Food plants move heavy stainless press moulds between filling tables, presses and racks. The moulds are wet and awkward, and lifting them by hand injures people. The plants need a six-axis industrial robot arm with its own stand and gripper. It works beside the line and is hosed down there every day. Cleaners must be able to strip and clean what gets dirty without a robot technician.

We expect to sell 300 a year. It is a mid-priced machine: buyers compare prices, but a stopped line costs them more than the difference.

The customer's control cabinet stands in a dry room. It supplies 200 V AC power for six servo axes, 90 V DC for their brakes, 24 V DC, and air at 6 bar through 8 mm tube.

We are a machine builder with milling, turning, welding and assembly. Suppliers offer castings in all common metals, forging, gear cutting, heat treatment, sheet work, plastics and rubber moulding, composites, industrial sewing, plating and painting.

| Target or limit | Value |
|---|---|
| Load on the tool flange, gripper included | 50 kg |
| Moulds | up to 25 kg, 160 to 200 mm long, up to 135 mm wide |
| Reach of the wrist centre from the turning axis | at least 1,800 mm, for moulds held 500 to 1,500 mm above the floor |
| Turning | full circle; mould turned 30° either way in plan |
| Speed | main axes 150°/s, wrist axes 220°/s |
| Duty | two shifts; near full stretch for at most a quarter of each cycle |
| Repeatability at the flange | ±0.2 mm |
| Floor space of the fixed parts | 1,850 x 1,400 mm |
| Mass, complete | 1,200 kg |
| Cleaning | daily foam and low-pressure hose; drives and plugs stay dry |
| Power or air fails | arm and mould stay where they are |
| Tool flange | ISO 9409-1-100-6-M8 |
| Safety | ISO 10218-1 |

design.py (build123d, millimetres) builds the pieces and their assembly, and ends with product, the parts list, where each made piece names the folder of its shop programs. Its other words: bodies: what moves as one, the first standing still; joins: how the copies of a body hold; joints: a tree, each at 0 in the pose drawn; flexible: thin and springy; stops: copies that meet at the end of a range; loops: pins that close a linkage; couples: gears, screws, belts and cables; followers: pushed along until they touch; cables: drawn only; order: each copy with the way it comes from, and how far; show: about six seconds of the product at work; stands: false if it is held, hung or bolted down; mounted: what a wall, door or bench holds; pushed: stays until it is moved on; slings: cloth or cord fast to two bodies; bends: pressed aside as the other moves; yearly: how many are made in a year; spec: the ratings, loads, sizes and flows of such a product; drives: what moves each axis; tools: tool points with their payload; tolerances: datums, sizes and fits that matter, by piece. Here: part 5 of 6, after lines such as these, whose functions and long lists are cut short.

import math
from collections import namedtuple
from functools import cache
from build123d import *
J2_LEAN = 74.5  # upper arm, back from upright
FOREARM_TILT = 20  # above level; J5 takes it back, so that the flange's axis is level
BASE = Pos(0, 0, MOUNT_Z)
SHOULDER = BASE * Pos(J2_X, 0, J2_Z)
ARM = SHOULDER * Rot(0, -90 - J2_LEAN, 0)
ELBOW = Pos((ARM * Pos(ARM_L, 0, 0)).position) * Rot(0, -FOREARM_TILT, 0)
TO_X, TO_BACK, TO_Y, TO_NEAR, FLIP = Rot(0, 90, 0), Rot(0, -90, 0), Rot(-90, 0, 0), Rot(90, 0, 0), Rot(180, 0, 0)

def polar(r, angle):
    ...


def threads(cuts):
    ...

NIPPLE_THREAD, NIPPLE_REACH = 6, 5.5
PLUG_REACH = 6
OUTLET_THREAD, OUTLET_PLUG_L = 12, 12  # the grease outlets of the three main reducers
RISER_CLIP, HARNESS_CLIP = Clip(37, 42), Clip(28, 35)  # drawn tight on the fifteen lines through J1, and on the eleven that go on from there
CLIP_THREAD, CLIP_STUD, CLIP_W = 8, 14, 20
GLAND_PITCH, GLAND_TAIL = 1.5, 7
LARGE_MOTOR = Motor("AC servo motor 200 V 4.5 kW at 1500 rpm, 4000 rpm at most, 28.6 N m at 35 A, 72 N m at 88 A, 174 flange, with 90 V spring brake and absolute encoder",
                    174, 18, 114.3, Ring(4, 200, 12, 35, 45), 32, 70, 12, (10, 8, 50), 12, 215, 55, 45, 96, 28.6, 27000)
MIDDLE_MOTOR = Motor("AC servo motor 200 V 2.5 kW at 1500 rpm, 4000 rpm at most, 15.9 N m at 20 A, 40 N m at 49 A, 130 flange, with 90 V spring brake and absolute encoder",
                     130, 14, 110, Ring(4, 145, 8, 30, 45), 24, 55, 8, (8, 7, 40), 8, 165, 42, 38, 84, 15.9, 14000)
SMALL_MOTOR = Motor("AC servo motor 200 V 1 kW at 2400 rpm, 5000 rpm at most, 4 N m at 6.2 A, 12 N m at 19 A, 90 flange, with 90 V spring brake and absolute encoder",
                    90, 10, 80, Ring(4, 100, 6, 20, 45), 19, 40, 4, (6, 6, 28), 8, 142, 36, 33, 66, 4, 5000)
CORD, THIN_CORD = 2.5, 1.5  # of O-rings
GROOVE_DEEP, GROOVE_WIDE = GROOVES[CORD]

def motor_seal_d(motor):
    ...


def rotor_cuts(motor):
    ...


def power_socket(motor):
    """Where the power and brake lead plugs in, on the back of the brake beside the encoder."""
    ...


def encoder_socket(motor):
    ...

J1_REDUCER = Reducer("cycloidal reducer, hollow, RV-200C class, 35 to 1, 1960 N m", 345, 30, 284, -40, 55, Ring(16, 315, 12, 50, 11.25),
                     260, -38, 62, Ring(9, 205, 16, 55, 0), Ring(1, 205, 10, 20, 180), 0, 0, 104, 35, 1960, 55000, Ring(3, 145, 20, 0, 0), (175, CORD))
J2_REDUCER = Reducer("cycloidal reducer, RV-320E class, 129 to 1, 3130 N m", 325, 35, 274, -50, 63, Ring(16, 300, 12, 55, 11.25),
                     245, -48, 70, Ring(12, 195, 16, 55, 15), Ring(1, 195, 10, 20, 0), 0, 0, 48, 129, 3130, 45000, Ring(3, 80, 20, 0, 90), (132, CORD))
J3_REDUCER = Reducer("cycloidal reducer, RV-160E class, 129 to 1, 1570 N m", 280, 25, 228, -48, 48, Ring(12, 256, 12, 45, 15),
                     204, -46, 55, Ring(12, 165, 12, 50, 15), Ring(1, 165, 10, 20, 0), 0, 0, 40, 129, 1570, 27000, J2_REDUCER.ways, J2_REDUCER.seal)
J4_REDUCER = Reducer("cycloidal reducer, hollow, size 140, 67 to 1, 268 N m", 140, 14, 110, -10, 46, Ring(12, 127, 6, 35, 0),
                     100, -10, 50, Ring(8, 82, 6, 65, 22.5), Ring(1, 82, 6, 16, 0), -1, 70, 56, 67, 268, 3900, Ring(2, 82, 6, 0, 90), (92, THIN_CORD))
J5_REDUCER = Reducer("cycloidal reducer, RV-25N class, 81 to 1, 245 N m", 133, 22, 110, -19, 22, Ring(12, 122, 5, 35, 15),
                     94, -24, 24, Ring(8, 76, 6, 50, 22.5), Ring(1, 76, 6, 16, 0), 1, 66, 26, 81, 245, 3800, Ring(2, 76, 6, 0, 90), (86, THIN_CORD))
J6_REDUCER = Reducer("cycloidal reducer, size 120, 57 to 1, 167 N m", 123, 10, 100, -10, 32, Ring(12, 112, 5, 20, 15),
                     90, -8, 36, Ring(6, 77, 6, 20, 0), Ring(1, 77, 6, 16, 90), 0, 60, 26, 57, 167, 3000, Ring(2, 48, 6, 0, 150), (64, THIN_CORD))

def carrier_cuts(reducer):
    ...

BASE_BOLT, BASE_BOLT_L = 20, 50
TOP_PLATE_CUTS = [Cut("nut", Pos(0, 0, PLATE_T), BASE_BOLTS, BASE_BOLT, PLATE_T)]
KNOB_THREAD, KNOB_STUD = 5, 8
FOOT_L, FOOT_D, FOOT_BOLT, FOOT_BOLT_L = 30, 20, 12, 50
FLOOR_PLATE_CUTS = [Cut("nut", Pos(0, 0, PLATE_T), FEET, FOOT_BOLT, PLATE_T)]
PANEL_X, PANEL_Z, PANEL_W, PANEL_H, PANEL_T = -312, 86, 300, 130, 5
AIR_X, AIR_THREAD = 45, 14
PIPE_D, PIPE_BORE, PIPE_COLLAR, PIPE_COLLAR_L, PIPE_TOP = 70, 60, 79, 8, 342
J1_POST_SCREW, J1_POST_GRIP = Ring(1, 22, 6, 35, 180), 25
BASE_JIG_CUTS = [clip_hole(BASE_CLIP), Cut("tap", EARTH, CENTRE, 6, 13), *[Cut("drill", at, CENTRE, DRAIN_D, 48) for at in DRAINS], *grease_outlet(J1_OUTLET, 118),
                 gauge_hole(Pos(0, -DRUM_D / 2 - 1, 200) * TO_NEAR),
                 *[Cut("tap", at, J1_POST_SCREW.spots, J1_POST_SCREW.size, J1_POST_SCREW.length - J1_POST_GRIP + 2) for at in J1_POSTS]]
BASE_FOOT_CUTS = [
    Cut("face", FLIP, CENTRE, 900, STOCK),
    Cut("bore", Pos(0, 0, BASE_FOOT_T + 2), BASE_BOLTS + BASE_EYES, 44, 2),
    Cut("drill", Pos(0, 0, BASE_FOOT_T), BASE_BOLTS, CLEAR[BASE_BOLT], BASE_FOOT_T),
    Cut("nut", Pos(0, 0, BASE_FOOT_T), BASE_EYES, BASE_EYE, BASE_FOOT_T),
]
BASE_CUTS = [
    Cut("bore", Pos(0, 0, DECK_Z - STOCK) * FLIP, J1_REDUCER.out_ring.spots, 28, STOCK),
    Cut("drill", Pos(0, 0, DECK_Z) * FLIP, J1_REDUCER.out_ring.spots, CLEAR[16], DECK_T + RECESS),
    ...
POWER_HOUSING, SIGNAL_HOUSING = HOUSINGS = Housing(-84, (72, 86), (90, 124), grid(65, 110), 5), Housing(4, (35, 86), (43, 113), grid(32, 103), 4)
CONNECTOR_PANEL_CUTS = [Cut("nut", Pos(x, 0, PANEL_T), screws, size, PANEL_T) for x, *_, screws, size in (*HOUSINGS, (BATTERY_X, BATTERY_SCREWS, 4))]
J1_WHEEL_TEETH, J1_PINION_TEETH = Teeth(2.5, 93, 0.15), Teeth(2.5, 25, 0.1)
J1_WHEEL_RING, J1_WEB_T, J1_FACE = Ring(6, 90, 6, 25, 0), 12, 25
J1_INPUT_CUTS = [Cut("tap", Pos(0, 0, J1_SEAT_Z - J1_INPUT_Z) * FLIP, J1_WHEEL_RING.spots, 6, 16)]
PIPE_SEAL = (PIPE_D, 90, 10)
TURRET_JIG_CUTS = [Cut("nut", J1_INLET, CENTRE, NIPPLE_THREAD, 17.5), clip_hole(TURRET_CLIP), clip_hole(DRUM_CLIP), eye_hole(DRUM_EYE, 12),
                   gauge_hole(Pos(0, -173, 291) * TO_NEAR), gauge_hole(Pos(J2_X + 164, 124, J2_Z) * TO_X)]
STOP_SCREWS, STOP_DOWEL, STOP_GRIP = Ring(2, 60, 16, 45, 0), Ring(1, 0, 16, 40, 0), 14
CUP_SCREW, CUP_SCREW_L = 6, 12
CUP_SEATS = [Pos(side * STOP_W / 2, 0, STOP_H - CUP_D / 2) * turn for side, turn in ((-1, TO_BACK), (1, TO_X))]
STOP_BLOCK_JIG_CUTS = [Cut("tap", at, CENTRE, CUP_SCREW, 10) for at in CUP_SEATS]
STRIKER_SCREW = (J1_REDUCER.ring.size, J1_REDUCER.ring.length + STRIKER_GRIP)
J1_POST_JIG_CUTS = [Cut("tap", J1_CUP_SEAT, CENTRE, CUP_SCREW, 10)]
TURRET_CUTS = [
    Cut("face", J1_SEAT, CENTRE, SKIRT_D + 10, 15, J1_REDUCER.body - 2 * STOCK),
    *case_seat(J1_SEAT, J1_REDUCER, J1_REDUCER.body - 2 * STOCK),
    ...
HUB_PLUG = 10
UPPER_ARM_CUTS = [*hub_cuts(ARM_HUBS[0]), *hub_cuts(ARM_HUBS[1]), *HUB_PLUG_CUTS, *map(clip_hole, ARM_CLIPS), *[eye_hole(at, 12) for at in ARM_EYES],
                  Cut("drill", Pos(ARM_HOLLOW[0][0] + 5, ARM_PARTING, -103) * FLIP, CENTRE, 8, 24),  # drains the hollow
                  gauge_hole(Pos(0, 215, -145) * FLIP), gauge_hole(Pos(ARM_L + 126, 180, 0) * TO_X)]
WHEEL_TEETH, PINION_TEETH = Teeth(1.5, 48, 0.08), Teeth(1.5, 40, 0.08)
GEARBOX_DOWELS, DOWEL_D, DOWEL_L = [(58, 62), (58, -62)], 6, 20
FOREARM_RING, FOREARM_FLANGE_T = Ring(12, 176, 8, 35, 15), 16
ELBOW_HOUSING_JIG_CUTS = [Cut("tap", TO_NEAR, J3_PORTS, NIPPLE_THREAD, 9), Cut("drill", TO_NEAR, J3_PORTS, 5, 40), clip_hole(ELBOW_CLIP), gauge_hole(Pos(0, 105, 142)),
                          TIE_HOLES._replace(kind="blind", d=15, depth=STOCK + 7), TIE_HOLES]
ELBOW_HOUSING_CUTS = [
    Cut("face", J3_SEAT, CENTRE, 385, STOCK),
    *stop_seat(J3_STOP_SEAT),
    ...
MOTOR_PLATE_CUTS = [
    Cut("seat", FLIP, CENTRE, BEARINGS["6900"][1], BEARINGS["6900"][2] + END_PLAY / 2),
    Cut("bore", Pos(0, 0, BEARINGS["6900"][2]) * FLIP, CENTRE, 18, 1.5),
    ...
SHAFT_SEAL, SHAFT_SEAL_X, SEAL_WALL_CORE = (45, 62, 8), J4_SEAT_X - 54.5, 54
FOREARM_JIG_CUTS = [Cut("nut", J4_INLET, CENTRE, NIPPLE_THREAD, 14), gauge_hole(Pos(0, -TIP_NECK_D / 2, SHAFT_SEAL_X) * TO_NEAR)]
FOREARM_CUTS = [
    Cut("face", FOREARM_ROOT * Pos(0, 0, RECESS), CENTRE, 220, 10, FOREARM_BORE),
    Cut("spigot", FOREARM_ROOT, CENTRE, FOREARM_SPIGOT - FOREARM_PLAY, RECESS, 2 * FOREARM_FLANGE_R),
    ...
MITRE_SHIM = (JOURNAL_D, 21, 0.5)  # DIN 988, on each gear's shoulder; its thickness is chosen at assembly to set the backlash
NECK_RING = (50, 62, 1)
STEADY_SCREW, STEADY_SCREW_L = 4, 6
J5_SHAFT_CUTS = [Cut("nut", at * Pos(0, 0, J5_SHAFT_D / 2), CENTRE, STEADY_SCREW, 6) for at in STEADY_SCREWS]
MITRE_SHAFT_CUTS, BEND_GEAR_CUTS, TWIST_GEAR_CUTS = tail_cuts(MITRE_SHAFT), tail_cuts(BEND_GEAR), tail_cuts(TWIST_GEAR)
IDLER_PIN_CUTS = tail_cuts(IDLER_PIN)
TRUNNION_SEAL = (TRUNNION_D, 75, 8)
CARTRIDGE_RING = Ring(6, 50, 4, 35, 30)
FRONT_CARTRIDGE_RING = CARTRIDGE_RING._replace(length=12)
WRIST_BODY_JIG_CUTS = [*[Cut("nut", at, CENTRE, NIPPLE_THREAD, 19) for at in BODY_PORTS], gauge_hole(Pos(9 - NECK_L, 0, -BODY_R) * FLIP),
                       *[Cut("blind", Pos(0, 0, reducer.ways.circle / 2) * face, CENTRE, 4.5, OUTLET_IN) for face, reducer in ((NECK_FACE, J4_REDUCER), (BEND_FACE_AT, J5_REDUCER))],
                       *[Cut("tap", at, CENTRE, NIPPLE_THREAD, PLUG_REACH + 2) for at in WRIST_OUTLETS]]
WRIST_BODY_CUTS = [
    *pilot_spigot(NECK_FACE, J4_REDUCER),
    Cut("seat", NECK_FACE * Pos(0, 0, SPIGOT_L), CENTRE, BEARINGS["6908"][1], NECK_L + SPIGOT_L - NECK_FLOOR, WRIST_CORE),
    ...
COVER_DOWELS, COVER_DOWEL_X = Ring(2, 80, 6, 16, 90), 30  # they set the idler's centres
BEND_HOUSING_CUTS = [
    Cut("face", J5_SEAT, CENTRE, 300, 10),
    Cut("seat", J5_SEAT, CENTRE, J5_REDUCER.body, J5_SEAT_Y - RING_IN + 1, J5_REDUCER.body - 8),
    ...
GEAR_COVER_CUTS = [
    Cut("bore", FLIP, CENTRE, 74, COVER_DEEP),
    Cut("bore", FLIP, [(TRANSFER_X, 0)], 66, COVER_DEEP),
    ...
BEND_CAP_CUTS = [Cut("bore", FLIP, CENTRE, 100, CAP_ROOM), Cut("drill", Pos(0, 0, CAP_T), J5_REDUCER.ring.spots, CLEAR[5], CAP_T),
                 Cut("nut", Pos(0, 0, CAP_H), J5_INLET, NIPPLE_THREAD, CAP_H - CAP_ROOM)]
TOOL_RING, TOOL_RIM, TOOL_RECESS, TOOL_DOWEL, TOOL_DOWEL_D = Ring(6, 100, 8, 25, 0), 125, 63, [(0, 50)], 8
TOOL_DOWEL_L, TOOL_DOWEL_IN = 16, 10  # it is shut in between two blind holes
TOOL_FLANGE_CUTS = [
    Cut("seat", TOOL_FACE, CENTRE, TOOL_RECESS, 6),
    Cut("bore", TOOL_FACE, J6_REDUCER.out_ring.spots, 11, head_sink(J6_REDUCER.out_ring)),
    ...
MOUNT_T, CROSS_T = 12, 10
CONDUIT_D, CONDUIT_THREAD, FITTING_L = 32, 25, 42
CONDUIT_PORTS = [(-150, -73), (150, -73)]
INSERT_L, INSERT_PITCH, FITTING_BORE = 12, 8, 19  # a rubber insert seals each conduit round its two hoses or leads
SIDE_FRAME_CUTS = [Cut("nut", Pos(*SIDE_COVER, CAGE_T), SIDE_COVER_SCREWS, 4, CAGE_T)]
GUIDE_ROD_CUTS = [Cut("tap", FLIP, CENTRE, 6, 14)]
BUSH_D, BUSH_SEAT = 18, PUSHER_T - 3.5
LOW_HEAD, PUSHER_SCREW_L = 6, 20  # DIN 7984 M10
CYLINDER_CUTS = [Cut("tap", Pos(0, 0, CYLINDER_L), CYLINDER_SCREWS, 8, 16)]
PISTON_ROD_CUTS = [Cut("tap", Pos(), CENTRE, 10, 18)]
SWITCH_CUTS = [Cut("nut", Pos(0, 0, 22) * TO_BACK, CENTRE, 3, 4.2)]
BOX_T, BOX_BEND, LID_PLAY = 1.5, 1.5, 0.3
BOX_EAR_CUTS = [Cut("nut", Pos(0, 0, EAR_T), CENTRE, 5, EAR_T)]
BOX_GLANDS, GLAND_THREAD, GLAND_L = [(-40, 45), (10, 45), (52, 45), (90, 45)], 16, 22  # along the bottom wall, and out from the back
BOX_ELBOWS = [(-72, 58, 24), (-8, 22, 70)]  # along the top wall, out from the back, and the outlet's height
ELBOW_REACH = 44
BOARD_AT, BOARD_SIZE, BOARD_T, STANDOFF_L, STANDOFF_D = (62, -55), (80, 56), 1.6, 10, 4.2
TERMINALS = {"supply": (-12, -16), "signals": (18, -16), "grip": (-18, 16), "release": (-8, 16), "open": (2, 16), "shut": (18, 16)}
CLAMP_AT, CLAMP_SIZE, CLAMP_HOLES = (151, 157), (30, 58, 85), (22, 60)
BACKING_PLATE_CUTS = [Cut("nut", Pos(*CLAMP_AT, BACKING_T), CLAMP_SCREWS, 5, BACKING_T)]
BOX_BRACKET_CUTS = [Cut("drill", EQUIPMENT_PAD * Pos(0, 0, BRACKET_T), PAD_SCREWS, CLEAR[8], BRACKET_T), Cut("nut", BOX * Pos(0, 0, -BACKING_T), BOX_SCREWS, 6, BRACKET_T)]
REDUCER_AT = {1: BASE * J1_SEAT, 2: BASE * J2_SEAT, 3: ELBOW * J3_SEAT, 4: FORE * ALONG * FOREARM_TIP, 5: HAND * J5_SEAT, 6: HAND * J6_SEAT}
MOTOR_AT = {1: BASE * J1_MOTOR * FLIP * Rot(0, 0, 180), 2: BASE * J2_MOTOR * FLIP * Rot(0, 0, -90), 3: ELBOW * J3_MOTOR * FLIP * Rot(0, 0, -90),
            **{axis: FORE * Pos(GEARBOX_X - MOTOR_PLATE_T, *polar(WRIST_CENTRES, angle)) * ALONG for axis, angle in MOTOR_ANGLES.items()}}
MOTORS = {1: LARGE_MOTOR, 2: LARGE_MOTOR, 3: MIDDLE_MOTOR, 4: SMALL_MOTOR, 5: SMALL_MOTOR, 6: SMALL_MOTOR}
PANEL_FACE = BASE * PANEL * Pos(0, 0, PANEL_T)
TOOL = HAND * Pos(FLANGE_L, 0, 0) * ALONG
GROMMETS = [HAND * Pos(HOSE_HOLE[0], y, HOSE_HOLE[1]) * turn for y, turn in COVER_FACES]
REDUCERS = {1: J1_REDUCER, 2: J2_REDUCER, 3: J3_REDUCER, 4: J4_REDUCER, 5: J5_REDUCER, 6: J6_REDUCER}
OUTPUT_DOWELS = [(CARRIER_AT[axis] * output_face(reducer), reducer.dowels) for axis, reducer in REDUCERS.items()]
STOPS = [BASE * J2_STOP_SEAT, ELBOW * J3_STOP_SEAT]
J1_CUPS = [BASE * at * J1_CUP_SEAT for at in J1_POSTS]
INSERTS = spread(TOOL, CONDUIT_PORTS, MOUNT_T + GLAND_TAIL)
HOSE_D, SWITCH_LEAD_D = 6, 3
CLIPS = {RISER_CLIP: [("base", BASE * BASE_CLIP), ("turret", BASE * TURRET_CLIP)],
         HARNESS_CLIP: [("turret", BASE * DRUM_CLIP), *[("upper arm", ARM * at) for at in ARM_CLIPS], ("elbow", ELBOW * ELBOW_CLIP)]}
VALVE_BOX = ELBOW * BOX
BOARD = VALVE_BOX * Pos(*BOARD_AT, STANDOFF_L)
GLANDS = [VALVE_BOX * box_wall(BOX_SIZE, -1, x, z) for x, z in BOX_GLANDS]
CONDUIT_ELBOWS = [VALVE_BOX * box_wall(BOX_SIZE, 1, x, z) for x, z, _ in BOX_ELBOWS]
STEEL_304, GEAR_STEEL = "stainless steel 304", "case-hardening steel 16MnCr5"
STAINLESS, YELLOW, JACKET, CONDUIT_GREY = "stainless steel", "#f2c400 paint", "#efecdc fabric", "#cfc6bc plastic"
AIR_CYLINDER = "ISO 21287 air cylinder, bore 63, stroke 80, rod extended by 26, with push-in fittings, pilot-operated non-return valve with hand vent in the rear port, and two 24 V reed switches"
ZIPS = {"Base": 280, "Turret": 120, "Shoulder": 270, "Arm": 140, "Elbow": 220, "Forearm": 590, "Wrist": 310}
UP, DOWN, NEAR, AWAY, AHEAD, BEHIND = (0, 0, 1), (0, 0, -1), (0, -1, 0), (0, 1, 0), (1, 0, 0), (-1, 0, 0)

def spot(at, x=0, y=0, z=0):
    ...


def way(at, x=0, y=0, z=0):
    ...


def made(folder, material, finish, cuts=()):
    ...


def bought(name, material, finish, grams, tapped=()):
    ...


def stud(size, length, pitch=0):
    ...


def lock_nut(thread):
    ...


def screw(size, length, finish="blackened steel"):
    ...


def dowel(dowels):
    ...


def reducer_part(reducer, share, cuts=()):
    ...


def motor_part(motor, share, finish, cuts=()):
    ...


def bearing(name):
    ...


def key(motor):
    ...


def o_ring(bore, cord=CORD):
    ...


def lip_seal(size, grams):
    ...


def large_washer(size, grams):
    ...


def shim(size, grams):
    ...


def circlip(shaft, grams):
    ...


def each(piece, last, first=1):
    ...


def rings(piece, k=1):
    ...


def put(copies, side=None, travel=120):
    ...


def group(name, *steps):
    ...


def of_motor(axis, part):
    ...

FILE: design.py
def reducer_group(axis, *on_input):
    back, face = way(REDUCER_AT[axis], z=-1), way(OUTPUT_DOWELS[axis - 1][0], z=1)
    on_face = [f"Wrist dowel-{axis - 3}" if axis > 3 else f"Main dowel-{axis}"]
    on_face.append(f"Output O-ring-{axis - 1}" if axis in (2, 3) else f"J{axis} output O-ring-1")
    return group(f"J{axis} reducer", put([f"J{axis} reducer {part}-1" for part in ("case", "carrier", "input")]), put(f"J{axis} case O-ring-1", back), put(on_face, face), *on_input)


def fit_stop(axis):
    k = axis - 1
    cups = [put(copy, way(STOPS[k - 1] * at, z=1), 80) for n, at in enumerate(CUP_SEATS, 1) for copy in (f"J{axis} stop cup-{n}", f"Cup screw-{2 * k - 2 + n}")]
    return [put(f"Stop dowel-{k}", AWAY), put(f"Stop block-{k}", AWAY), put(each("Stop screw", 2 * k, 2 * k - 1), AWAY), *cups]


def fit_j1_post(k):
    mouth = way(J1_CUPS[k - 1], z=1)
    return [group(f"J1 post {k}", put(f"J1 stop post-{k}"), put(f"J1 stop cup-{k}", mouth, 80), put(f"Cup screw-{4 + k}", mouth, 90)),
            put(f"@J1 post {k}", UP), put(f"J1 post screw-{k}", UP)]


CARTRIDGES = {1: "Cartridge", 2: "Front cartridge"}


def cartridge_group(k, *first):
    return group(f"cartridge {k}", put(f"{CARTRIDGES[k]}-1"), *first, put(rings("Mitre", 2 * k + 1), AWAY), put(f"Mitre shim-{k + 1}", AWAY), put(f"Mitre shaft-{k + 1}", AWAY),
                 put(f"Mitre spacer-{k + 1}", NEAR), put(rings("Mitre", 2 * k + 2), NEAR))


def fit_cartridge(k):
    return [put(f"@cartridge {k}", NEAR), put(each(f"{CARTRIDGES[k]} screw", 6), NEAR), put(f"Transfer gear-{k}", NEAR), put(f"Tail washer-{k}", NEAR), put(f"Tail screw-{k}", NEAR)]


J1_STAGE = J1_WHEEL_TEETH.count / J1_PINION_TEETH.count
WRIST_STAGE = WHEEL_TEETH.count / PINION_TEETH.count
GEAR_EFFICIENCY, PEAK = 0.85, 2.5
J3_DRAWN = FOREARM_TILT - J2_LEAN
J5_SWING = 125
WRIST_NECK = ["Wrist body-1", "J4 reducer carrier-1", *each("J4 output screw", 8), *rings("Neck", 2), "Neck spacer-1", "Neck circlip-1", "Bend pinion-1", "Coupling-1", "J5 shaft-1", "J6 shaft-1",
              "Wrist dowel-1", "J4 output O-ring-1", "Grease plug-3", "Neck strap-1"]


def others_held(axis):
    return {f"J{other}": 0 for other in MOTORS if other != axis}


def servo(axis, reducer, stage, speed, **more):
    """The joint gives what the motor gives through the gears, or what the reducer bears, whichever is less."""
    rated = round(min(MOTORS[axis].torque * stage * reducer.ratio * GEAR_EFFICIENCY, reducer.rated))
    return {"joint": f"J{axis}", "by": [of_motor(axis, "motor stator"), of_motor(axis, "motor rotor")], "rated": rated, "peak": PEAK * rated, "speed": speed, "brake": True, **more}


def pose(j1, lean, tilt, j4, j5, j6, clamp, seconds):
    return {"move": {"J1": j1, "J2": lean + J2_LEAN, "J3": tilt + lean - J3_DRAWN, "J4": j4, "J5": j5 + FOREARM_TILT, "J6": j6, "clamp": clamp}, "seconds": seconds}


# ---------------------------------------------------------------- cable ways
def on(body, at, *points):
    return [(body, (at * Pos(*point)).position, None) for point in points]


def port(body, at, sense=1):
    """A point where a cable runs along the z of its place."""
    return [(body, at.position, Vector(way(at, z=sense)))]


def aimed(points):
    ahead = [(b[1] - a[1]).normalized() for a, b in zip(points, points[1:])]
    return [(body, point, heading or (a + b).normalized()) for (body, point, heading), a, b in zip(points, ahead[:1] + ahead, ahead + ahead[-1:])]


def lane(points, u, v):
    """One cable's line in a bundle."""
    side, line = Vector(AWAY), []
    for body, point, heading in aimed(points):
        side = (side - heading * side.dot(heading)).normalized()
        line.append((body, point + side * u + heading.cross(side) * v, heading))
    return line


def cable(d, finish, *stretches):
    return {"d": d, "finish": finish, "through": [[body, spot(Pos(point)), spot(Pos(heading))] for body, point, heading in aimed([p for stretch in stretches for p in stretch])]}


def clipped(size, k):
    body, at = CLIPS[size][k]
    return [point for x in (-CLIP_W / 2, CLIP_W / 2) for point in port(body, at * Pos(x, 0, size.rise) * TO_X)]


def round_j2(angle, r, y):
    """A point of the turret, by its angle from upright."""
    z, x = polar(r, angle)
    return x, y, z


# The harness is clamped on both sides of J1, J2 and J3, and twists in the J1 pipe. From its clip on the J2 drum it doubles back in a loop,
# which rolls round the drum at half the arm's speed. A loop in the elbow bag pays out round the J3 reducer, outside its stop
# Its leads are laced into a braided sleeve, which is not drawn
RISER = clipped(RISER_CLIP, 0) + on("base", BASE, (-80, 0, 90), (-24, 0, 103), (0, 0, 152), (0, 0, 185)) + on("turret", BASE, (0, 0, 320)) + clipped(RISER_CLIP, 1)
TURRET_BRANCH = RISER + on("turret", BASE, (-2, -28, 458), (-8, -86, 474))
J2_LOOP = (on("turret", SHOULDER, round_j2(-5, 163, 30), round_j2(4, 180, 76), round_j2(-3, 188, 122), round_j2(-20, 188, 140), round_j2(-45, 188, 140))
           + on("upper arm", ARM, (188, 140, 0), (179, 143, 58), (160, 182, 118)))
HARNESS = (RISER + on("turret", SHOULDER, (-152, 8, -85), round_j2(-90, 157, 12), round_j2(-58, 157, 12)) + clipped(HARNESS_CLIP, 0) + J2_LOOP + clipped(HARNESS_CLIP, 1)
           + on("upper arm", ARM, (240, 260, 135), (276, 244, 97), (294, 235, 48), (355, 235, 8), (450, 235, 0), (535, 235, 3), (590, 235, 34), (613, 244, 79), (656, 268, 114))
           + clipped(HARNESS_CLIP, 2) + on("upper arm", ARM, (724, 168, 144))
           + on("elbow", ELBOW, (62, 85, -198), (82, -5, -206), (34, -108, -208), (-70, -128, -198), (-152, -58, -183), (-186, 40, -155), (-182, 98, -85))
           + clipped(HARNESS_CLIP, 3) + on("elbow", ELBOW, (-194, 42, 44)))
TOOL_HARNESS = HARNESS + on("elbow", ELBOW, (-200, -25, 35), (-160, -85, -40), (-60, -115, -118))
POWER_IN, SIGNAL_IN = (PANEL_FACE * Pos(housing.x, 0, -12) * FLIP for housing in HOUSINGS)
AIR_IN = PANEL_FACE * Pos(AIR_X, 0, -PANEL_T - GLAND_TAIL) * FLIP

# The lines lie side by side: each motor's two leads, then the tool's two leads and its hose. Those of J1 and J2 end with the riser.
RISER_LANES = [(-10.5, 5.8), (-15.4, -2.6), (2.8, 10.6), (13, 8.9), (5.7, -4.8), (14.1, -6.4), (-3.3, -6.3), (-10.5, -5.3), (10.6, 2.8), (15.7, -0.9), (-1.9, 0.6), (11.2, -11.1),
               (5.5, -14), (-1.5, -14.9), (-8.4, -11.8)]
HARNESS_LANES = [*RISER_LANES[:4], (2.9, -0.3), (11.2, 0.5), (-5.5, 3.4), (-11.2, 0.7), (4.2, 9.4), (9.5, 5.9), (-2.8, 10), (9.8, -5.3), (4.8, -9.3), (-2.3, -10.2), (-8.3, -5.5)]
# Each motor's power lead and encoder lead: diameter, and the way from there to the socket.
MOTOR_LEADS = {
    1: [(13, [(-20, -140, 525), (-70, -145, 610), (-125, -112, 645)]), (5.5, [(-12, -122, 520), (0, -85, 590), (-20, -28, 645)])],
    2: [(15, [(0, -170, 458), (14, -242, 466), (42, -284, 515)]), (5.5, [(40, -155, 440), (115, -225, 440)])],
    3: [(11, [(-205, -30, 45), (-175, -150, 22), (-105, -228, 4)]), (5.5, [(-205, -25, 48), (-165, -135, -20), (-95, -185, -100), (-25, -194, -100)])],
    4: [(7, [(-250, 10, 45), (-316, 33, 70), (-318, 58, 114)]), (5.5, [(-255, 0, 40), (-330, -15, 100), (-304, -12, 158)])],
    5: [(7, [(-255, -8, 50), (-335, -40, 100), (-314, -47, 166)]), (5.5, [(-215, -25, 52), (-240, -118, 65), (-270, -145, 140), (-278, -128, 202)])],
    6: [(7, [(-240, -15, 25), (-305, -38, 22), (-314, -46, 70)]), (5.5, [(-230, -25, 50), (-262, -112, 55), (-277, -128, 102)])],
}


def laced(route, k):
    return lane(route, *RISER_LANES[k])[:len(RISER)] + lane(route, *HARNESS_LANES[k])[len(RISER):]


def from_panel(inlet, route, k):
    return port("base", inlet * Pos(-Vector(RISER_LANES[k]))) + laced(route, k)


def motor_cables(axis):
    body, at, route = ("turret", BASE, TURRET_BRANCH) if axis < 3 else ("elbow", ELBOW, HARNESS)
    sockets = [power_socket(MOTORS[axis]), encoder_socket(MOTORS[axis]) * TO_X]
    return [cable(d, finish, from_panel(inlet, route, k), on(body, at, *points), port(body, MOTOR_AT[axis] * socket))
            for k, ((d, points), inlet, socket, finish) in enumerate(zip(MOTOR_LEADS[axis], (POWER_IN, SIGNAL_IN), sockets, ("orange rubber", "green rubber")), 2 * axis - 2)]


def through_gland(k):
    return port("elbow", GLANDS[k] * Pos(0, 0, GLAND_L), -1) + port("elbow", GLANDS[k] * Pos(0, 0, -BOX_T - GLAND_TAIL), -1)


def terminal(name, sense):
    return port("elbow", BOARD * Pos(*TERMINALS[name], BOARD_T), sense)


def conduit(k, *points):
    """From an elbow on the valve box, through the clamp, in a free bow to the gripper."""
    clamp = VALVE_BOX * Pos(*CLAMP_AT, CLAMP_HOLES[1 - k]) * TO_X
    return (port("elbow", CONDUIT_ELBOWS[k] * Pos(ELBOW_REACH - 20, 0, BOX_ELBOWS[k][2]) * TO_X) + port("elbow", CONDUIT_ELBOWS[k] * Pos(ELBOW_REACH, 0, BOX_ELBOWS[k][2]) * TO_X)
            + port("elbow", clamp * Pos(0, 0, -CLAMP_SIZE[0] / 2)) + port("elbow", clamp * Pos(0, 0, CLAMP_SIZE[0] / 2))
            + on("elbow", ELBOW, *points) + port("flange", TOOL * Pos(*CONDUIT_PORTS[k], -FITTING_L)))


CONDUITS = [conduit(0, (341, -340, 319), (428, -365, 246), (515, -390, 165), (628, -395, 99), (757, -355, 60), (902, -260, 54)),
            conduit(1, (345, -255, 340), (410, -150, 308), (450, -20, 285), (510, 105, 235), (610, 175, 150), (748, 190, 110), (901, 180, 95))]


def in_conduit(k, u):
    """From inside the box, through a conduit and its sealing insert."""
    return (port("elbow", CONDUIT_ELBOWS[k] * Pos(0, u, -BOX_T - GLAND_TAIL)) + lane(CONDUITS[k], u, 0)
            + port("flange", INSERTS[k] * Pos(u, 0, -INSERT_L)) + port("flange", INSERTS[k] * Pos(u, 0, 0)))


def through_grommet(k, u):
    return port("flange", GROMMETS[k] * Pos(u, 0, 0), -1)


product = {
    "name": "Six-axis industrial robot, 50 kg, in a wash-down jacket, with pedestal and cage gripper",
    "yearly": 300,
    "pieces": {
        "Floor pad": made("floor_pad", STEEL_304, STAINLESS),
        "Floor plate": made("floor_plate", STEEL_304, STAINLESS, FLOOR_PLATE_CUTS),
        "Column": made("column", STEEL_304, STAINLESS),
        "Gusset": made("gusset", STEEL_304, STAINLESS),
        "Top plate": made("top_plate", STEEL_304, STAINLESS, TOP_PLATE_CUTS),
        "Shroud wrap": made("shroud_wrap", STEEL_304, STAINLESS),
        "Shroud front": made("shroud_front", STEEL_304, STAINLESS),
        "Shroud side": made("shroud_side", STEEL_304, STAINLESS),
        "Shroud rail": made("shroud_rail", STEEL_304, STAINLESS),
        "Shroud foot": made("shroud_foot", STEEL_304, STAINLESS),
        "Foot bolt": {"bought": f"ISO4017 M{FOOT_BOLT}x{FOOT_BOLT_L}", "finish": STAINLESS},
        "Shroud hatch": made("shroud_hatch", STEEL_304, STAINLESS),
        "Hatch nut": {"bought": "CLINCH M5", "finish": STAINLESS},

        "Hatch knob": bought("star knob 25 with M5 x 8 stud", STEEL_304, STAINLESS, 45, stud(KNOB_THREAD, KNOB_STUD)),
        "Base": made("base", "cast iron", "dark grey paint", BASE_FOOT_CUTS + BASE_CUTS + BASE_JIG_CUTS),
        "Base washer": {"bought": "ISO7089 M20"},
        "Base bolt": {"bought": f"ISO4017 M{BASE_BOLT}x{BASE_BOLT_L}"},
        "Cable pipe": made("cable_pipe", "steel C45", "blackened steel"),
        "Pipe O-ring": o_ring(PIPE_D - GROOVE_DEEP - CORD),
        "Earth lug": bought("bare crimp ring terminal M6, 6 mm2", "copper", "tin", 2),
        "Earth washer": bought("toothed lock washer DIN 6797 A M6", "spring steel", "zinc steel", 0.25),
        "Earth screw": screw(6, 12, STAINLESS),
        "Pipe grommet": bought("flanged edge grommet for a 60 mm bore", "PA6", "black plastic", 9),
        "Riser clip": bought("rubber-lined pipe clamp 32 to 38 with M8 stud", "zinc steel", "zinc steel", 66, stud(CLIP_THREAD, CLIP_STUD)),
        "Harness clip": bought("rubber-lined pipe clamp 25 to 30 with M8 stud", "zinc steel", "zinc steel", 58, stud(CLIP_THREAD, CLIP_STUD)),
        "Connector panel": made("connector_panel", STEEL_304, STAINLESS, CONNECTOR_PANEL_CUTS),
        "Panel screw": screw(6, 16, STAINLESS),
        "Power connector": bought("heavy-duty connector, keyed bulkhead housing 32 B with crimp modules, 500 V, 3 x 100 A, 6 x 70 A, 20 x 16 A", "aluminium", "grey paint", 560),
        "Power connector screw": screw(5, 8, STAINLESS),
        "Connector": bought("heavy-duty connector, keyed bulkhead housing 16 B with crimp insert, 250 V, 72 x 10 A", "aluminium", "grey paint", 190),
        "Battery box": bought("panel battery box with four 1.5 V C cells, 6 V, and a 0.5 A fuse", "ABS", "black plastic", 380),
        "Connector screw": screw(4, 8, STAINLESS),
        "Air inlet": bought("push-in bulkhead union M14, 8 mm tube, 10 bar", "brass", "nickel", 35, stud(AIR_THREAD, PANEL_T + GLAND_TAIL, GLAND_PITCH)),
        "Air inlet nut": lock_nut(AIR_THREAD),
        "J1 reducer case": reducer_part(J1_REDUCER, 0.36),
        "J1 reducer carrier": reducer_part(J1_REDUCER, 0.6, carrier_cuts(J1_REDUCER)),
        "J1 reducer input": reducer_part(J1_REDUCER, 0.04, J1_INPUT_CUTS),
        "J1 case O-ring": o_ring(J1_REDUCER.body - GROOVE_DEEP - CORD),
        "J2 reducer case": reducer_part(J2_REDUCER, 0.36),
        "J2 reducer carrier": reducer_part(J2_REDUCER, 0.6, carrier_cuts(J2_REDUCER)),
        "J2 reducer input": reducer_part(J2_REDUCER, 0.04),
        "J2 case O-ring": o_ring(J2_REDUCER.body - GROOVE_DEEP - CORD),
        "J3 reducer case": reducer_part(J3_REDUCER, 0.36),
        "J3 reducer carrier": reducer_part(J3_REDUCER, 0.6, carrier_cuts(J3_REDUCER)),
        "J3 reducer input": reducer_part(J3_REDUCER, 0.04),
        "J3 case O-ring": o_ring(J3_REDUCER.body - GROOVE_DEEP - CORD),
        "J4 reducer case": reducer_part(J4_REDUCER, 0.36),
        "J4 reducer carrier": reducer_part(J4_REDUCER, 0.6, carrier_cuts(J4_REDUCER)),
        "J4 reducer input": reducer_part(J4_REDUCER, 0.04),
        "J4 case O-ring": o_ring(J4_REDUCER.body - GROOVE_DEEP - CORD),
        "J5 reducer case": reducer_part(J5_REDUCER, 0.36),
        "J5 reducer carrier": reducer_part(J5_REDUCER, 0.6, carrier_cuts(J5_REDUCER)),
        "J5 reducer input": reducer_part(J5_REDUCER, 0.04),
        "J5 case O-ring": o_ring(J5_REDUCER.body - GROOVE_DEEP - CORD),
        "J6 reducer case": reducer_part(J6_REDUCER, 0.36),
        "J6 reducer carrier": reducer_part(J6_REDUCER, 0.6, carrier_cuts(J6_REDUCER)),
        "J6 reducer input": reducer_part(J6_REDUCER, 0.04),
        "J6 case O-ring": o_ring(J6_REDUCER.body - GROOVE_DEEP - CORD),
        "Output O-ring": o_ring(*J2_REDUCER.seal),
        **{f"J{axis} output O-ring": o_ring(*REDUCERS[axis].seal) for axis in (1, 4, 5, 6)},
        "Main dowel": dowel(J1_REDUCER.dowels),
        "Wrist dowel": dowel(COVER_DOWELS),
        "J1 case screw": screw(J1_REDUCER.ring.size, J1_REDUCER.ring.length),
        "J1 output screw": screw(J1_REDUCER.out_ring.size, J1_REDUCER.out_ring.length),
        "J2 case screw": screw(J2_REDUCER.ring.size, J2_REDUCER.ring.length),
        "Stop block": made("stop_block", "steel C45", "blackened steel", STOP_BLOCK_JIG_CUTS),
        "Stop screw": screw(STOP_SCREWS.size, STOP_SCREWS.length),
        "Stop dowel": dowel(STOP_DOWEL),
        "J2 stop cup": made("j2_stop_cup", "mild steel S235", "zinc steel"),
        "J3 stop cup": made("j3_stop_cup", "mild steel S235", "zinc steel"),
        "Cup screw": screw(CUP_SCREW, CUP_SCREW_L),
        "J2 output screw": screw(J2_REDUCER.out_ring.size, J2_REDUCER.out_ring.length),
        "J3 case screw": screw(J3_REDUCER.ring.size, J3_REDUCER.ring.length),
        "J3 output screw": screw(J3_REDUCER.out_ring.size, J3_REDUCER.out_ring.length),
        "J4 case screw": screw(J4_REDUCER.ring.size, J4_REDUCER.ring.length),
        "J4 output screw": screw(J4_REDUCER.out_ring.size, J4_REDUCER.out_ring.length),
        "J5 case screw": screw(J5_REDUCER.ring.size, J5_REDUCER.ring.length),
        "J5 output screw": screw(J5_REDUCER.out_ring.size, J5_REDUCER.out_ring.length),
        "J6 case screw": screw(J6_REDUCER.ring.size, J6_REDUCER.ring.length),
        "J6 output screw": screw(J6_REDUCER.out_ring.size, J6_REDUCER.out_ring.length),
        "Large motor frame": motor_part(LARGE_MOTOR, 0.25, "black paint"),
        "Large motor stator": motor_part(LARGE_MOTOR, 0.4, "copper"),
        "Large motor brake": motor_part(LARGE_MOTOR, 0.13, "black paint"),
        "Large motor encoder": motor_part(LARGE_MOTOR, 0.02, "#c0281e plastic"),
        "Large motor rotor": motor_part(LARGE_MOTOR, 0.2, "bright steel", rotor_cuts(LARGE_MOTOR)),
        "Large key": key(LARGE_MOTOR),
        "Large motor O-ring": o_ring(motor_seal_d(LARGE_MOTOR)),
        "Large motor screw": screw(LARGE_MOTOR.ring.size, LARGE_MOTOR.ring.length),
        "Middle motor frame": motor_part(MIDDLE_MOTOR, 0.25, "black paint"),
        "Middle motor stator": motor_part(MIDDLE_MOTOR, 0.4, "copper"),
        "Middle motor brake": motor_part(MIDDLE_MOTOR, 0.13, "black paint"),
        "Middle motor encoder": motor_part(MIDDLE_MOTOR, 0.02, "#c0281e plastic"),
        "Middle motor rotor": motor_part(MIDDLE_MOTOR, 0.2, "bright steel", rotor_cuts(MIDDLE_MOTOR)),
        "Middle key": key(MIDDLE_MOTOR),
        "Middle motor O-ring": o_ring(motor_seal_d(MIDDLE_MOTOR)),
        "Middle motor screw": screw(MIDDLE_MOTOR.ring.size, MIDDLE_MOTOR.ring.length),
        "Small motor frame": motor_part(SMALL_MOTOR, 0.25, "black paint"),
        "Small motor stator": motor_part(SMALL_MOTOR, 0.4, "copper"),
        "Small motor brake": motor_part(SMALL_MOTOR, 0.13, "black paint"),
        "Small motor encoder": motor_part(SMALL_MOTOR, 0.02, "#c0281e plastic"),
        "Small motor rotor": motor_part(SMALL_MOTOR, 0.2, "bright steel", rotor_cuts(SMALL_MOTOR)),
        "Small key": key(SMALL_MOTOR),
        "Small motor O-ring": o_ring(motor_seal_d(SMALL_MOTOR)),
        "Small motor screw": screw(SMALL_MOTOR.ring.size, SMALL_MOTOR.ring.length),
        "J1 wheel": made("j1_wheel", GEAR_STEEL, "bright steel"),
        "J1 wheel screw": screw(J1_WHEEL_RING.size, J1_WHEEL_RING.length),
        "J1 pinion": made("j1_pinion", GEAR_STEEL, "bright steel"),
        "J1 pinion washer": large_washer(12, 22),
        "J1 pinion screw": screw(12, 30),
        "Turret": made("turret", "cast iron", YELLOW, TURRET_CUTS + TURRET_JIG_CUTS),
        "Pipe seal": lip_seal(PIPE_SEAL, 55),
        "Upper arm": made("upper_arm", "cast iron", YELLOW, UPPER_ARM_CUTS),
        "Hub plug": bought("set screw ISO 4026 M10 x 16, coated with thread-locking sealant to DIN 267-27", "steel", "blackened steel", 7, stud(HUB_PLUG, 16)),
        "Shoulder cover": made("shoulder_cover", "steel DC01", YELLOW),
        "Elbow cover": made("elbow_cover", "steel DC01", YELLOW),
        "Hub cover screw": screw(6, 12),
        "Elbow housing": made("elbow_housing", "aluminium A356", YELLOW, ELBOW_HOUSING_CUTS + ELBOW_HOUSING_JIG_CUTS),
        "Motor plate": made("motor_plate", "aluminium 6061-T6", YELLOW, MOTOR_PLATE_CUTS),
        "Plate dowel": {"bought": f"ISO2338 {DOWEL_D}x{DOWEL_L}"},
        "Plate screw": screw(6, 35),
        "J4 pinion": made("j4_pinion", GEAR_STEEL, "bright steel"),
        "J4 wheel": made("j4_wheel", GEAR_STEEL, "bright steel"),
        "J4 shaft": made("j4_shaft", "alloy steel 42CrMo4", "bright steel"),
        "J5 pinion": made("j5_pinion", GEAR_STEEL, "bright steel"),
        "J5 wheel": made("j5_wheel", GEAR_STEEL, "bright steel"),
        "J5 shaft": made("j5_shaft", "alloy steel 42CrMo4", "bright steel", J5_SHAFT_CUTS),
        "J6 pinion": made("j6_pinion", GEAR_STEEL, "bright steel"),
        "J6 wheel": made("j6_wheel", GEAR_STEEL, "bright steel"),
        "J6 shaft": made("j6_shaft", "alloy steel 42CrMo4", "bright steel"),
        "Pinion washer": large_washer(8, 6),
        "Pinion screw": screw(8, 20),
        "J4 shaft bearing inner ring": bearing("6909"),
        "J4 shaft bearing outer ring": bearing("6909"),
        "J5 shaft bearing inner ring": bearing("6906"),
        "J5 shaft bearing outer ring": bearing("6906"),
        "Steady bush": made("steady_bush", "sintered bronze", "bronze"),
        "Steady screw": {"bought": f"ISO4026 M{STEADY_SCREW}x{STEADY_SCREW_L}"},
        "J6 shaft bearing inner ring": bearing("6002"),
        "J6 shaft bearing outer ring": bearing("6002"),
        "Tail bearing inner ring": bearing("6900"),
        "Tail bearing outer ring": bearing("6900"),
        "Forearm": made("forearm", "aluminium A356", YELLOW, FOREARM_CUTS + FOREARM_JIG_CUTS),
        "J4 shaft seal": lip_seal(SHAFT_SEAL, 20),
        "Forearm screw": screw(FOREARM_RING.size, FOREARM_RING.length),
        "Wrist body": made("wrist_body", "cast iron", YELLOW, WRIST_BODY_CUTS + WRIST_BODY_JIG_CUTS),
        "Bend pinion": made("bend_pinion", GEAR_STEEL, "bright steel"),
        "Neck bearing inner ring": bearing("6908"),
        "Neck bearing outer ring": bearing("6908"),
        "Neck ring": shim(NECK_RING, 8),
        "Neck wave washer": bought("wave washer for a 62 bearing seat, 61.6 x 52.3 x 0.7, 120 N", "spring steel", "blackened steel", 4.5) | {"flexible": True},
        "Neck spacer": made("neck_spacer", "steel C45", "bright steel"),
        "Neck circlip": circlip(40, 6),
        "Mitre shaft": made("mitre_shaft", GEAR_STEEL, "bright steel", MITRE_SHAFT_CUTS),
        "Mitre shim": shim(MITRE_SHIM, 0.7),
        "Mitre bearing inner ring": bearing("6002"),
        "Mitre bearing outer ring": bearing("6002"),
        "Mitre spacer": made("mitre_spacer", "steel C45", "bright steel"),
        "Coupling": made("coupling", "alloy steel 42CrMo4", "bright steel"),
        "Cartridge": made("cartridge", "steel C45", "bright steel"),
        "Cartridge screw": screw(CARTRIDGE_RING.size, CARTRIDGE_RING.length),
        "Front cartridge": made("front_cartridge", "steel C45", "bright steel"),
        "Front cartridge screw": screw(FRONT_CARTRIDGE_RING.size, FRONT_CARTRIDGE_RING.length),
        "Transfer gear": made("transfer_gear", GEAR_STEEL, "bright steel"),
        "Bend gear": made("bend_gear", GEAR_STEEL, "bright steel", BEND_GEAR_CUTS),
        "Twist gear": made("twist_gear", GEAR_STEEL, "bright steel", TWIST_GEAR_CUTS),
        "Tail washer": large_washer(5, 1.5),
        "Tail screw": screw(5, 12),
        "Bend housing": made("bend_housing", "cast iron", YELLOW, BEND_HOUSING_CUTS),
        "Trunnion bearing inner ring": bearing("6812"),
        "Trunnion bearing outer ring": bearing("6812"),
        "Trunnion seal": lip_seal(TRUNNION_SEAL, 28),
        "Bend cap": made("bend_cap", "aluminium 6061-T6", YELLOW, BEND_CAP_CUTS),
        "Gear cover": made("gear_cover", "aluminium 6061-T6", YELLOW, GEAR_COVER_CUTS),
        "Gear cover screw": screw(4, 50),
        "Idler pin": made("idler_pin", "steel C45", "bright steel", IDLER_PIN_CUTS),
        "Idler": made("idler", GEAR_STEEL, "bright steel"),
        "Idler bearing inner ring": bearing("6900"),
        "Idler bearing outer ring": bearing("6900"),
        "Idler circlip": circlip(10, 0.4),
        "Grease nipple": bought("cone-head lubricating nipple M6 x 1", "zinc steel", "zinc steel", 2.5, stud(NIPPLE_THREAD, NIPPLE_REACH)),
        "Grease plug": bought("taper screw plug M6 x 1 with hexagon socket", STEEL_304, STAINLESS, 1, stud(NIPPLE_THREAD, PLUG_REACH)),
        "Outlet plug": bought("set screw ISO 4026 M12 x 12, with a reusable sealing coat to DIN 267-28", "steel", "blackened steel", 7, stud(OUTLET_THREAD, OUTLET_PLUG_L)),
        "Tool flange": made("tool_flange", "steel C45", "nickel", TOOL_FLANGE_CUTS),
        "Tool dowel": {"bought": f"ISO2338 {TOOL_DOWEL_D}x{TOOL_DOWEL_L}"},
        "Mount plate": made("mount_plate", STEEL_304, STAINLESS),
        "Tool screw": screw(TOOL_RING.size, TOOL_RING.length, STAINLESS),
        "Side frame": made("side_frame", STEEL_304, STAINLESS, SIDE_FRAME_CUTS),
        "Cage deck": made("cage_deck", STEEL_304, STAINLESS),
        "Cage brace": made("cage_brace", STEEL_304, STAINLESS),
        "Cross bar": made("cross_bar", STEEL_304, STAINLESS),
        "Bulkhead": made("bulkhead", STEEL_304, STAINLESS),
        "End jaw": made("end_jaw", STEEL_304, STAINLESS),
        "Guide rod": made("guide_rod", STEEL_304, STAINLESS, GUIDE_ROD_CUTS),
        "Guide screw": screw(6, 20, STAINLESS),
        "Pusher": made("pusher", STEEL_304, STAINLESS),
        "Grip pad": made("grip_pad", "rubber NBR", "grey rubber"),
        "Guide bush": made("guide_bush", "acetal (POM)", "white plastic"),
        "Bush circlip": circlip(BUSH_D, 1.1) | {"finish": STAINLESS},
        "Pusher screw": bought(f"low-head cap screw DIN 7984 M10 x {PUSHER_SCREW_L}", STEEL_304, STAINLESS, 19, stud(10, PUSHER_SCREW_L)),
        "Air cylinder": bought(AIR_CYLINDER, "aluminium", "aluminium", 1080, threads(CYLINDER_CUTS)),
        "Piston rod": bought(AIR_CYLINDER, STEEL_304, STAINLESS, 210, threads(PISTON_ROD_CUTS)),
        "Cylinder screw": screw(8, 20, STAINLESS),
        "Position switch": bought(AIR_CYLINDER, "PA6", "black plastic", 6, threads(SWITCH_CUTS)),
        "Switch set screw": bought("set screw ISO 4026 M3 x 4", STAINLESS, STAINLESS, 0.2, stud(3, 4)),
        "Side cover": made("side_cover", STEEL_304, STAINLESS),
        "Side cover screw": screw(4, 6, STAINLESS),
        "Hose grommet": bought("rubber grommet for a 20 mm hole, 20 x 15, 2 mm panel", "rubber", "black rubber", 2) | {"flexible": True},
        "Box bracket": made("box_bracket", STEEL_304, STAINLESS, BOX_BRACKET_CUTS),
        "Bracket screw": screw(8, 25),
        "Backing plate": made("backing_plate", STEEL_304, STAINLESS, BACKING_PLATE_CUTS),
        "Valve box": made("valve_box", STEEL_304, STAINLESS),
        "Box seal": bought("bonded seal M6, 6.7 x 11 x 1", STEEL_304, STAINLESS, 0.4),
        "Box screw": screw(6, 16, STAINLESS),
        "Box lid": made("box_lid", STEEL_304, STAINLESS),
        "Lid gasket": made("lid_gasket", "foam", "black rubber"),
        "Box ear": made("box_ear", STEEL_304, STAINLESS, BOX_EAR_CUTS),
        "Lid ear": made("lid_ear", STEEL_304, STAINLESS),
        "Lid screw": screw(5, 10, STAINLESS),
        "Solenoid valve": bought("5/2 double-solenoid valve G1/8, bistable, 24 V DC 3 W, with manual overrides, non-return inlet fitting, outlet fittings and silencers",
                                 "aluminium", "aluminium", 230),
        "Valve screw": screw(3, 25, STAINLESS),
        "Standoff": {"bought": f"STANDOFF M3x{STANDOFF_L}"},
        "Terminal board": made("terminal_board", "FR4", "green plastic"),
        "Board screw": screw(3, 6, STAINLESS),
        "Box gland": bought("cable gland M16", "PA6", "black plastic", 12, stud(GLAND_THREAD, BOX_T + GLAND_TAIL, GLAND_PITCH)),
        "Box vent": bought("vent and drain plug M16", "PA6", "black plastic", 10, stud(GLAND_THREAD, BOX_T + GLAND_TAIL, GLAND_PITCH)),
        "Gland nut": lock_nut(GLAND_THREAD),
        "Elbow nut": lock_nut(CONDUIT_THREAD),
        "Fitting nut": lock_nut(CONDUIT_THREAD),
        "Low conduit elbow": bought("conduit elbow M25 for 32 mm conduit", "PA6", CONDUIT_GREY, 45, stud(CONDUIT_THREAD, BOX_T + GLAND_TAIL, GLAND_PITCH)),
        "High conduit elbow": bought("long conduit elbow M25 for 32 mm conduit", "PA6", "black plastic", 65, stud(CONDUIT_THREAD, BOX_T + GLAND_TAIL, GLAND_PITCH)),
        "Conduit clamp": bought("twin pipe clamp for 32 mm conduit", "PP", "white plastic", 85),
        "Clamp screw": screw(5, 90, STAINLESS),
        "Conduit fitting": bought("straight conduit fitting M25 for 32 mm conduit", "PA6", "white plastic", 70, stud(CONDUIT_THREAD, MOUNT_T + GLAND_TAIL, GLAND_PITCH)),
        "Hose insert": bought(f"sealing insert for an M25 fitting, two holes of {HOSE_D}", "rubber", "black rubber", 3.5),
        "Lead insert": bought(f"sealing insert for an M25 fitting, two holes of {SWITCH_LEAD_D}", "rubber", "black rubber", 4),
        "Drum strap": made("drum_strap", "fabric", JACKET),
        "Turret strap": made("turret_strap", "fabric", JACKET),
        "Forearm strap": made("forearm_strap", "fabric", JACKET),
        "Hub strap": made("hub_strap", "fabric", JACKET),
        "Elbow strap": made("elbow_strap", "fabric", JACKET),
        "Wrist strap": made("wrist_strap", "fabric", JACKET),
        "Base jacket near": made("base_jacket_near", "fabric", JACKET),
        "Base jacket far": made("base_jacket_far", "fabric", JACKET),
        "Turret jacket near": made("turret_jacket_near", "fabric", JACKET),
        "Turret jacket far": made("turret_jacket_far", "fabric", JACKET),
        "Turret jacket skirt": made("turret_jacket_skirt", "fabric", JACKET),
        "Shoulder jacket near": made("shoulder_jacket_near", "fabric", JACKET),
        "Shoulder jacket far": made("shoulder_jacket_far", "fabric", JACKET),
        "Arm jacket near": made("arm_jacket_near", "fabric", JACKET),
        "Arm jacket far": made("arm_jacket_far", "fabric", JACKET),
        "Arm tab": made("arm_tab", "fabric", JACKET),
        "Turret collar": made("turret_collar", "fabric", JACKET),
        "Elbow collar": made("elbow_collar", "fabric", JACKET),
        "Forearm collar": made("forearm_collar", "fabric", JACKET),
        "Wrist cuff": made("wrist_cuff", "fabric", JACKET),
        "Wrist gaiter": made("wrist_gaiter", "fabric", JACKET),
        "Neck strap": made("neck_strap", "fabric", JACKET),
        "Turret welt": made("turret_welt", "fabric", JACKET),
        "Base welt": made("base_welt", "fabric", JACKET),
        **{f"{link} zip": bought(f"water-repellent open-end coil zip No. 5, {length} long", "fabric", JACKET, round(0.025 * length)) for link, length in ZIPS.items()},
        "Shoulder ruff": made("shoulder_ruff", "fabric", JACKET),
        "Elbow jacket near": made("elbow_jacket_near", "fabric", JACKET),
        "Elbow jacket far": made("elbow_jacket_far", "fabric", JACKET),
        "Forearm jacket near": made("forearm_jacket_near", "fabric", JACKET),
        "Forearm jacket far": made("forearm_jacket_far", "fabric", JACKET),
        "Rear tab": made("rear_tab", "fabric", JACKET),
        "Front tab": made("front_tab", "fabric", JACKET),
        "Wrist jacket near": made("wrist_jacket_near", "fabric", JACKET),
        "Wrist jacket far": made("wrist_jacket_far", "fabric", JACKET),
        "Wrist band near": made("wrist_band_near", "fabric", "black fabric"),
        "Wrist band far": made("wrist_band_far", "fabric", "black fabric"),
        "Wrist ruff": made("wrist_ruff", "fabric", JACKET),
        "Tie tail": made("tie_tail", "fabric", JACKET),
        "J1 striker": made("j1_striker", "alloy steel 42CrMo4", "zinc steel"),
        "J1 striker screw": screw(*STRIKER_SCREW),
        "J1 stop slider": made("j1_stop_slider", "alloy steel 42CrMo4", "zinc steel"),
        "J1 stop post": made("j1_stop_post", "steel C45", "zinc steel", J1_POST_JIG_CUTS),
        "J1 post screw": screw(J1_POST_SCREW.size, J1_POST_SCREW.length),
        "J1 stop cup": made("j1_stop_cup", "mild steel S235", "zinc steel"),
    },
    "bodies": {
        "base": ["Base-1"],
        "turret": ["Riser clip-2", "Harness clip-1", "J1 reducer case-1", "J1 case O-ring-1", "J2 reducer case-1", "J2 case O-ring-1", *each("J1 case screw", 12),
            "J1 striker-1", *each("J1 striker screw", 4),
            *each("J2 case screw", 16), "Stop block-1", "Stop dowel-1", *each("Stop screw", 2), *each("J2 stop cup", 2), *each("Cup screw", 2),
            *each("Large motor frame", 2), *each("Large motor stator", 2),
            *each("Large motor brake", 2), *each("Large motor encoder", 2), *each("Large motor O-ring", 2), *each("Large motor screw", 8), "Turret-1", "Pipe seal-1",
            *each("Grease nipple", 2), "Turret strap-1", "Turret jacket near-1", "Turret jacket far-1", "Turret jacket skirt-1", "Turret collar-1", "Turret welt-1", "Turret zip-1"],
        "upper arm": [*each("Harness clip", 3, 2), *each("Outlet plug", 3, 2), "J2 reducer carrier-1", "J3 reducer carrier-1", *each("Output O-ring", 2), *each("Main dowel", 3, 2), *each("Hub plug", 8), *each("J2 output screw", 12),
            *each("J3 output screw", 12), "Upper arm-1", "Shoulder cover-1", "Elbow cover-1", *each("Hub cover screw", 12), "Hub strap-1", "Elbow strap-1",
            "Shoulder jacket near-1", "Shoulder jacket far-1", "Arm jacket near-1", "Arm jacket far-1", "Arm tab-1", "Shoulder ruff-1", "Shoulder zip-1", "Arm zip-1"],
        "elbow": ["Harness clip-4", "Stop block-2", "Stop dowel-2", *each("Stop screw", 4, 3), *each("J3 stop cup", 2), *each("Cup screw", 4, 3),
            "J3 reducer case-1", "J3 case O-ring-1", "J4 reducer case-1", "J4 case O-ring-1", *each("J3 case screw", 12),
            *each("J4 case screw", 12), "Middle motor frame-1", "Middle motor stator-1", "Middle motor brake-1", "Middle motor encoder-1", "Middle motor O-ring-1",
            *each("Middle motor screw", 4), *each("Small motor frame", 3), *each("Small motor stator", 3), *each("Small motor brake", 3), *each("Small motor encoder", 3),
            *each("Small motor O-ring", 3), *each("Small motor screw", 12), "Elbow housing-1", "Motor plate-1", *each("Plate dowel", 2), *each("Plate screw", 6),
            "J4 shaft bearing outer ring-1", "Tail bearing outer ring-1", "Forearm-1", *each("Forearm screw", 12), "J4 shaft seal-1",
            *each("Grease nipple", 5, 3), *each("Grease plug", 2), "Box bracket-1", *each("Box seal", 4), *each("Box ear", 4),
            *each("Bracket screw", 4), "Backing plate-1", "Valve box-1", *each("Box screw", 4), "Box lid-1", "Lid gasket-1", *each("Lid ear", 4), *each("Lid screw", 4),
            "Solenoid valve-1", *each("Valve screw", 2), *each("Standoff", 6), "Terminal board-1", *each("Board screw", 4), *each("Box gland", 3), "Box vent-1",
            *each("Gland nut", 4), *each("Elbow nut", 2), "Low conduit elbow-1", "High conduit elbow-1", "Conduit clamp-1", *each("Clamp screw", 2), *each("Forearm strap", 2),
            "Elbow jacket near-1", "Elbow jacket far-1", "Forearm jacket near-1", "Forearm jacket far-1", "Rear tab-1", "Front tab-1", *each("Tie tail", 2),
            "Elbow collar-1", "Forearm collar-1", "Elbow zip-1", "Forearm zip-1"],
        "wrist": ["J4 reducer carrier-1", "J5 reducer carrier-1", *each("J4 output screw", 8), *each("J5 output screw", 8), "Wrist body-1",
            *each("Neck bearing outer ring", 2), *each("Mitre bearing outer ring", 4, 3), "Cartridge-1", *each("Cartridge screw", 6), "Trunnion bearing inner ring-1",
            *each("Wrist dowel", 2), "Neck ring-1", "Neck wave washer-1", *each("Grease plug", 6, 3), "J4 output O-ring-1", "J5 output O-ring-1", "Neck strap-1", "Wrist gaiter-1"],
        "hand": ["J5 reducer case-1", "J5 case O-ring-1", "J6 reducer case-1", "J6 case O-ring-1", *each("J5 case screw", 12), *each("J6 case screw", 12),
            *each("Mitre bearing outer ring", 6, 5), "Front cartridge-1", *each("Front cartridge screw", 6), "Tail washer-5", "Tail screw-5", "Bend housing-1",
            "Trunnion bearing outer ring-1", "Trunnion seal-1", "Bend cap-1", "Gear cover-1", *each("Gear cover screw", 6), "Idler pin-1",
            *each("Idler bearing inner ring", 2), "Idler circlip-1", *each("Grease nipple", 8, 6), "Grease plug-7", *each("Wrist dowel", 5, 4),
            "Wrist strap-1", "Wrist jacket near-1", "Wrist jacket far-1", "Wrist band near-1", "Wrist band far-1", "Wrist ruff-1", "Wrist cuff-1", "Wrist zip-1"],
        "flange": ["J6 reducer carrier-1", "J6 output O-ring-1", *each("J6 output screw", 6), "Tool flange-1", "Grease plug-8", "Tool dowel-1", "Mount plate-1", *each("Tool screw", 6), *each("Side frame", 2),
            *each("Cage deck", 2), *each("Cage brace", 2), *each("Cross bar", 3), "Bulkhead-1", "End jaw-1", *each("Guide rod", 2), *each("Guide screw", 2), "Grip pad-2", "Air cylinder-1",
            *each("Cylinder screw", 4), *each("Position switch", 2), *each("Switch set screw", 2), *each("Side cover", 2), *each("Side cover screw", 8),
            *each("Hose grommet", 2), *each("Fitting nut", 2), *each("Conduit fitting", 2), "Hose insert-1", "Lead insert-1", "Wrist dowel-3"],
        "pusher": ["Pusher-1", "Grip pad-1", *each("Guide bush", 2), *each("Bush circlip", 2), "Pusher screw-1", "Piston rod-1"],
        "centre gear": ["J1 reducer input-1", "J1 wheel-1", *each("J1 wheel screw", 6)],
        "J2 rotor": ["J2 reducer input-1", "Large motor rotor-2", "Large key-2"],
        "J3 rotor": ["J3 reducer input-1", "Middle motor rotor-1", "Middle key-1"],
        "J4 shaft": ["J4 reducer input-1", "J4 wheel-1", "J4 shaft-1", "J4 shaft bearing inner ring-1", "J5 shaft bearing outer ring-1"],
        "bend gear": ["J5 reducer input-1", "Bend gear-1", "Mitre shim-4", "Tail washer-3", "Tail screw-3"],
        "twist gear": ["J6 reducer input-1", "Twist gear-1", "Mitre shim-5", "Tail washer-4", "Tail screw-4"],
        "J1 rotor": ["Large motor rotor-1", "Large key-1", "J1 pinion-1", "J1 pinion washer-1", "J1 pinion screw-1"],
        "J4 rotor": ["Small motor rotor-1", "Small key-1", "J4 pinion-1", "Pinion washer-1", "Pinion screw-1"],
        "J5 rotor": ["Small motor rotor-2", "Small key-2", "J5 pinion-1", "Pinion washer-2", "Pinion screw-2"],
        "J6 rotor": ["Small motor rotor-3", "Small key-3", "J6 pinion-1", "Pinion washer-3", "Pinion screw-3"],
        "J5 shaft": ["J5 wheel-1", "J5 shaft-1", "J5 shaft bearing inner ring-1", "Steady bush-1", *each("Steady screw", 3), "J6 shaft bearing outer ring-1"],
        "J6 shaft": ["J6 wheel-1", "J6 shaft-1", "J6 shaft bearing inner ring-1", "Tail bearing inner ring-1"],
        "bend pinion": ["Bend pinion-1", *each("Neck bearing inner ring", 2), "Neck spacer-1", "Neck circlip-1", *each("Mitre bearing outer ring", 2)],
        "twist pinion": ["Mitre shaft-1", "Mitre shim-1", *each("Mitre bearing inner ring", 2), "Mitre spacer-1", "Coupling-1"],
        "cross shaft": ["Mitre shaft-2", "Mitre shim-2", *each("Mitre bearing inner ring", 4, 3), "Mitre spacer-2", "Tail washer-1", "Tail screw-1"],
        "front cross shaft": ["Mitre shaft-3", "Mitre shim-3", *each("Mitre bearing inner ring", 6, 5), "Mitre spacer-3", "Transfer gear-2", "Tail washer-2", "Tail screw-2"],
        "transfer gear": ["Transfer gear-1"],
        "idler": ["Idler-1", *each("Idler bearing outer ring", 2)],
        "stop slider": ["J1 stop slider-1"],
    },
    "joins": [
        # TIG fillet welds on pedestal, shroud, gripper and valve box
        *[[copy, "Floor plate-1", "weld"] for copy in [*each("Floor pad", 4), *each("Gusset", 4), "Column-1"]],
        *[[copy, "Column-1", "weld"] for copy in [*each("Gusset", 4), "Top plate-1"]],
        *[[copy, f"Shroud side-{k}", "weld"] for k in (1, 2) for copy in ("Shroud wrap-1", "Shroud front-1", f"Shroud rail-{k}")], ["Shroud front-1", "Shroud wrap-1", "weld"],
        *[[copy, frame, "weld"] for frame in each("Side frame", 2) for copy in ["Mount plate-1", "Bulkhead-1", "End jaw-1", *each("Cross bar", 3)]],
        *[[f"Cage deck-{k}", f"{piece}-{k}", "weld"] for k in (1, 2) for piece in ("Side frame", "Cage brace")],

        *[[copy, "Mount plate-1", "weld"] for copy in each("Cage brace", 2) + each("Cage deck", 2)],
        *[[copy, "Valve box-1", "weld"] for copy in each("Box ear", 4)], *[[copy, "Box lid-1", "weld"] for copy in each("Lid ear", 4)],
        *[[copy, "Shroud wrap-1", "press"] for copy in each("Hatch nut", 4)],
        *[[copy, "Valve box-1", "press"] for copy in each("Standoff", 6)],
        ["Hose insert-1", "Conduit fitting-1", "press"], ["Lead insert-1", "Conduit fitting-2", "press"],
        ["J4 wheel-1", "J4 shaft-1", "press"], ["J5 wheel-1", "J5 shaft-1", "press"], ["J4 shaft seal-1", "Forearm-1", "press"],
        *[[copy, "Pusher-1", "press"] for copy in each("Guide bush", 2)],
        *[[copy, "Bend pinion-1", "press"] for copy in each("Mitre bearing outer ring", 2)],
        *[[f"Mitre bearing inner ring-{k}", f"Mitre shaft-{(k + 1) // 2}", "press"] for k in range(1, 7)],
        *[[copy, "Idler-1", "press"] for copy in each("Idler bearing outer ring", 2)],
        ["J5 shaft bearing outer ring-1", "J4 wheel-1", "press"], ["J6 shaft bearing outer ring-1", "J5 wheel-1", "press"],
        ["Cable pipe-1", "Base-1", "press"], ["Pipe seal-1", "Turret-1", "press"], ["Trunnion seal-1", "Bend housing-1", "press"],
        # The next six lines are transition fits, drawn size on size: shoulders and blind holes keep these rings and dowels in place, not their grip
        *[[copy, "Elbow housing-1", "press"] for copy in [*each("Plate dowel", 2), "J4 shaft bearing outer ring-1"]], ["Tool dowel-1", "Tool flange-1", "press"],
        *[[copy, f"{name}-1", "press"] for k, name in CARTRIDGES.items() for copy in each("Mitre bearing outer ring", 2 * k + 2, 2 * k + 1)],
        *[[copy, "Wrist body-1", "press"] for copy in each("Neck bearing outer ring", 2)], ["Trunnion bearing inner ring-1", "Cartridge-1", "press"],
        *[[f"Main dowel-{axis}", f"J{axis} reducer carrier-1", "press"] for axis in (1, 2, 3)], ["Stop dowel-1", "Turret-1", "press"], ["Stop dowel-2", "Elbow housing-1", "press"],
        *[[f"Wrist dowel-{k}", f"J{k + 3} reducer carrier-1" if k < 4 else "Bend housing-1", "press"] for k in range(1, 6)],
        ["Tail bearing outer ring-1", "Motor plate-1", "press"], ["Tail bearing inner ring-1", "J6 shaft-1", "press"],
        ["Grip pad-1", "Pusher-1", "glue"], ["Grip pad-2", "End jaw-1", "glue"],
        ["Lid gasket-1", "Box lid-1", "glue"], *[[copy, "Cable pipe-1", "glue"] for copy in each("Pipe grommet", 2)],
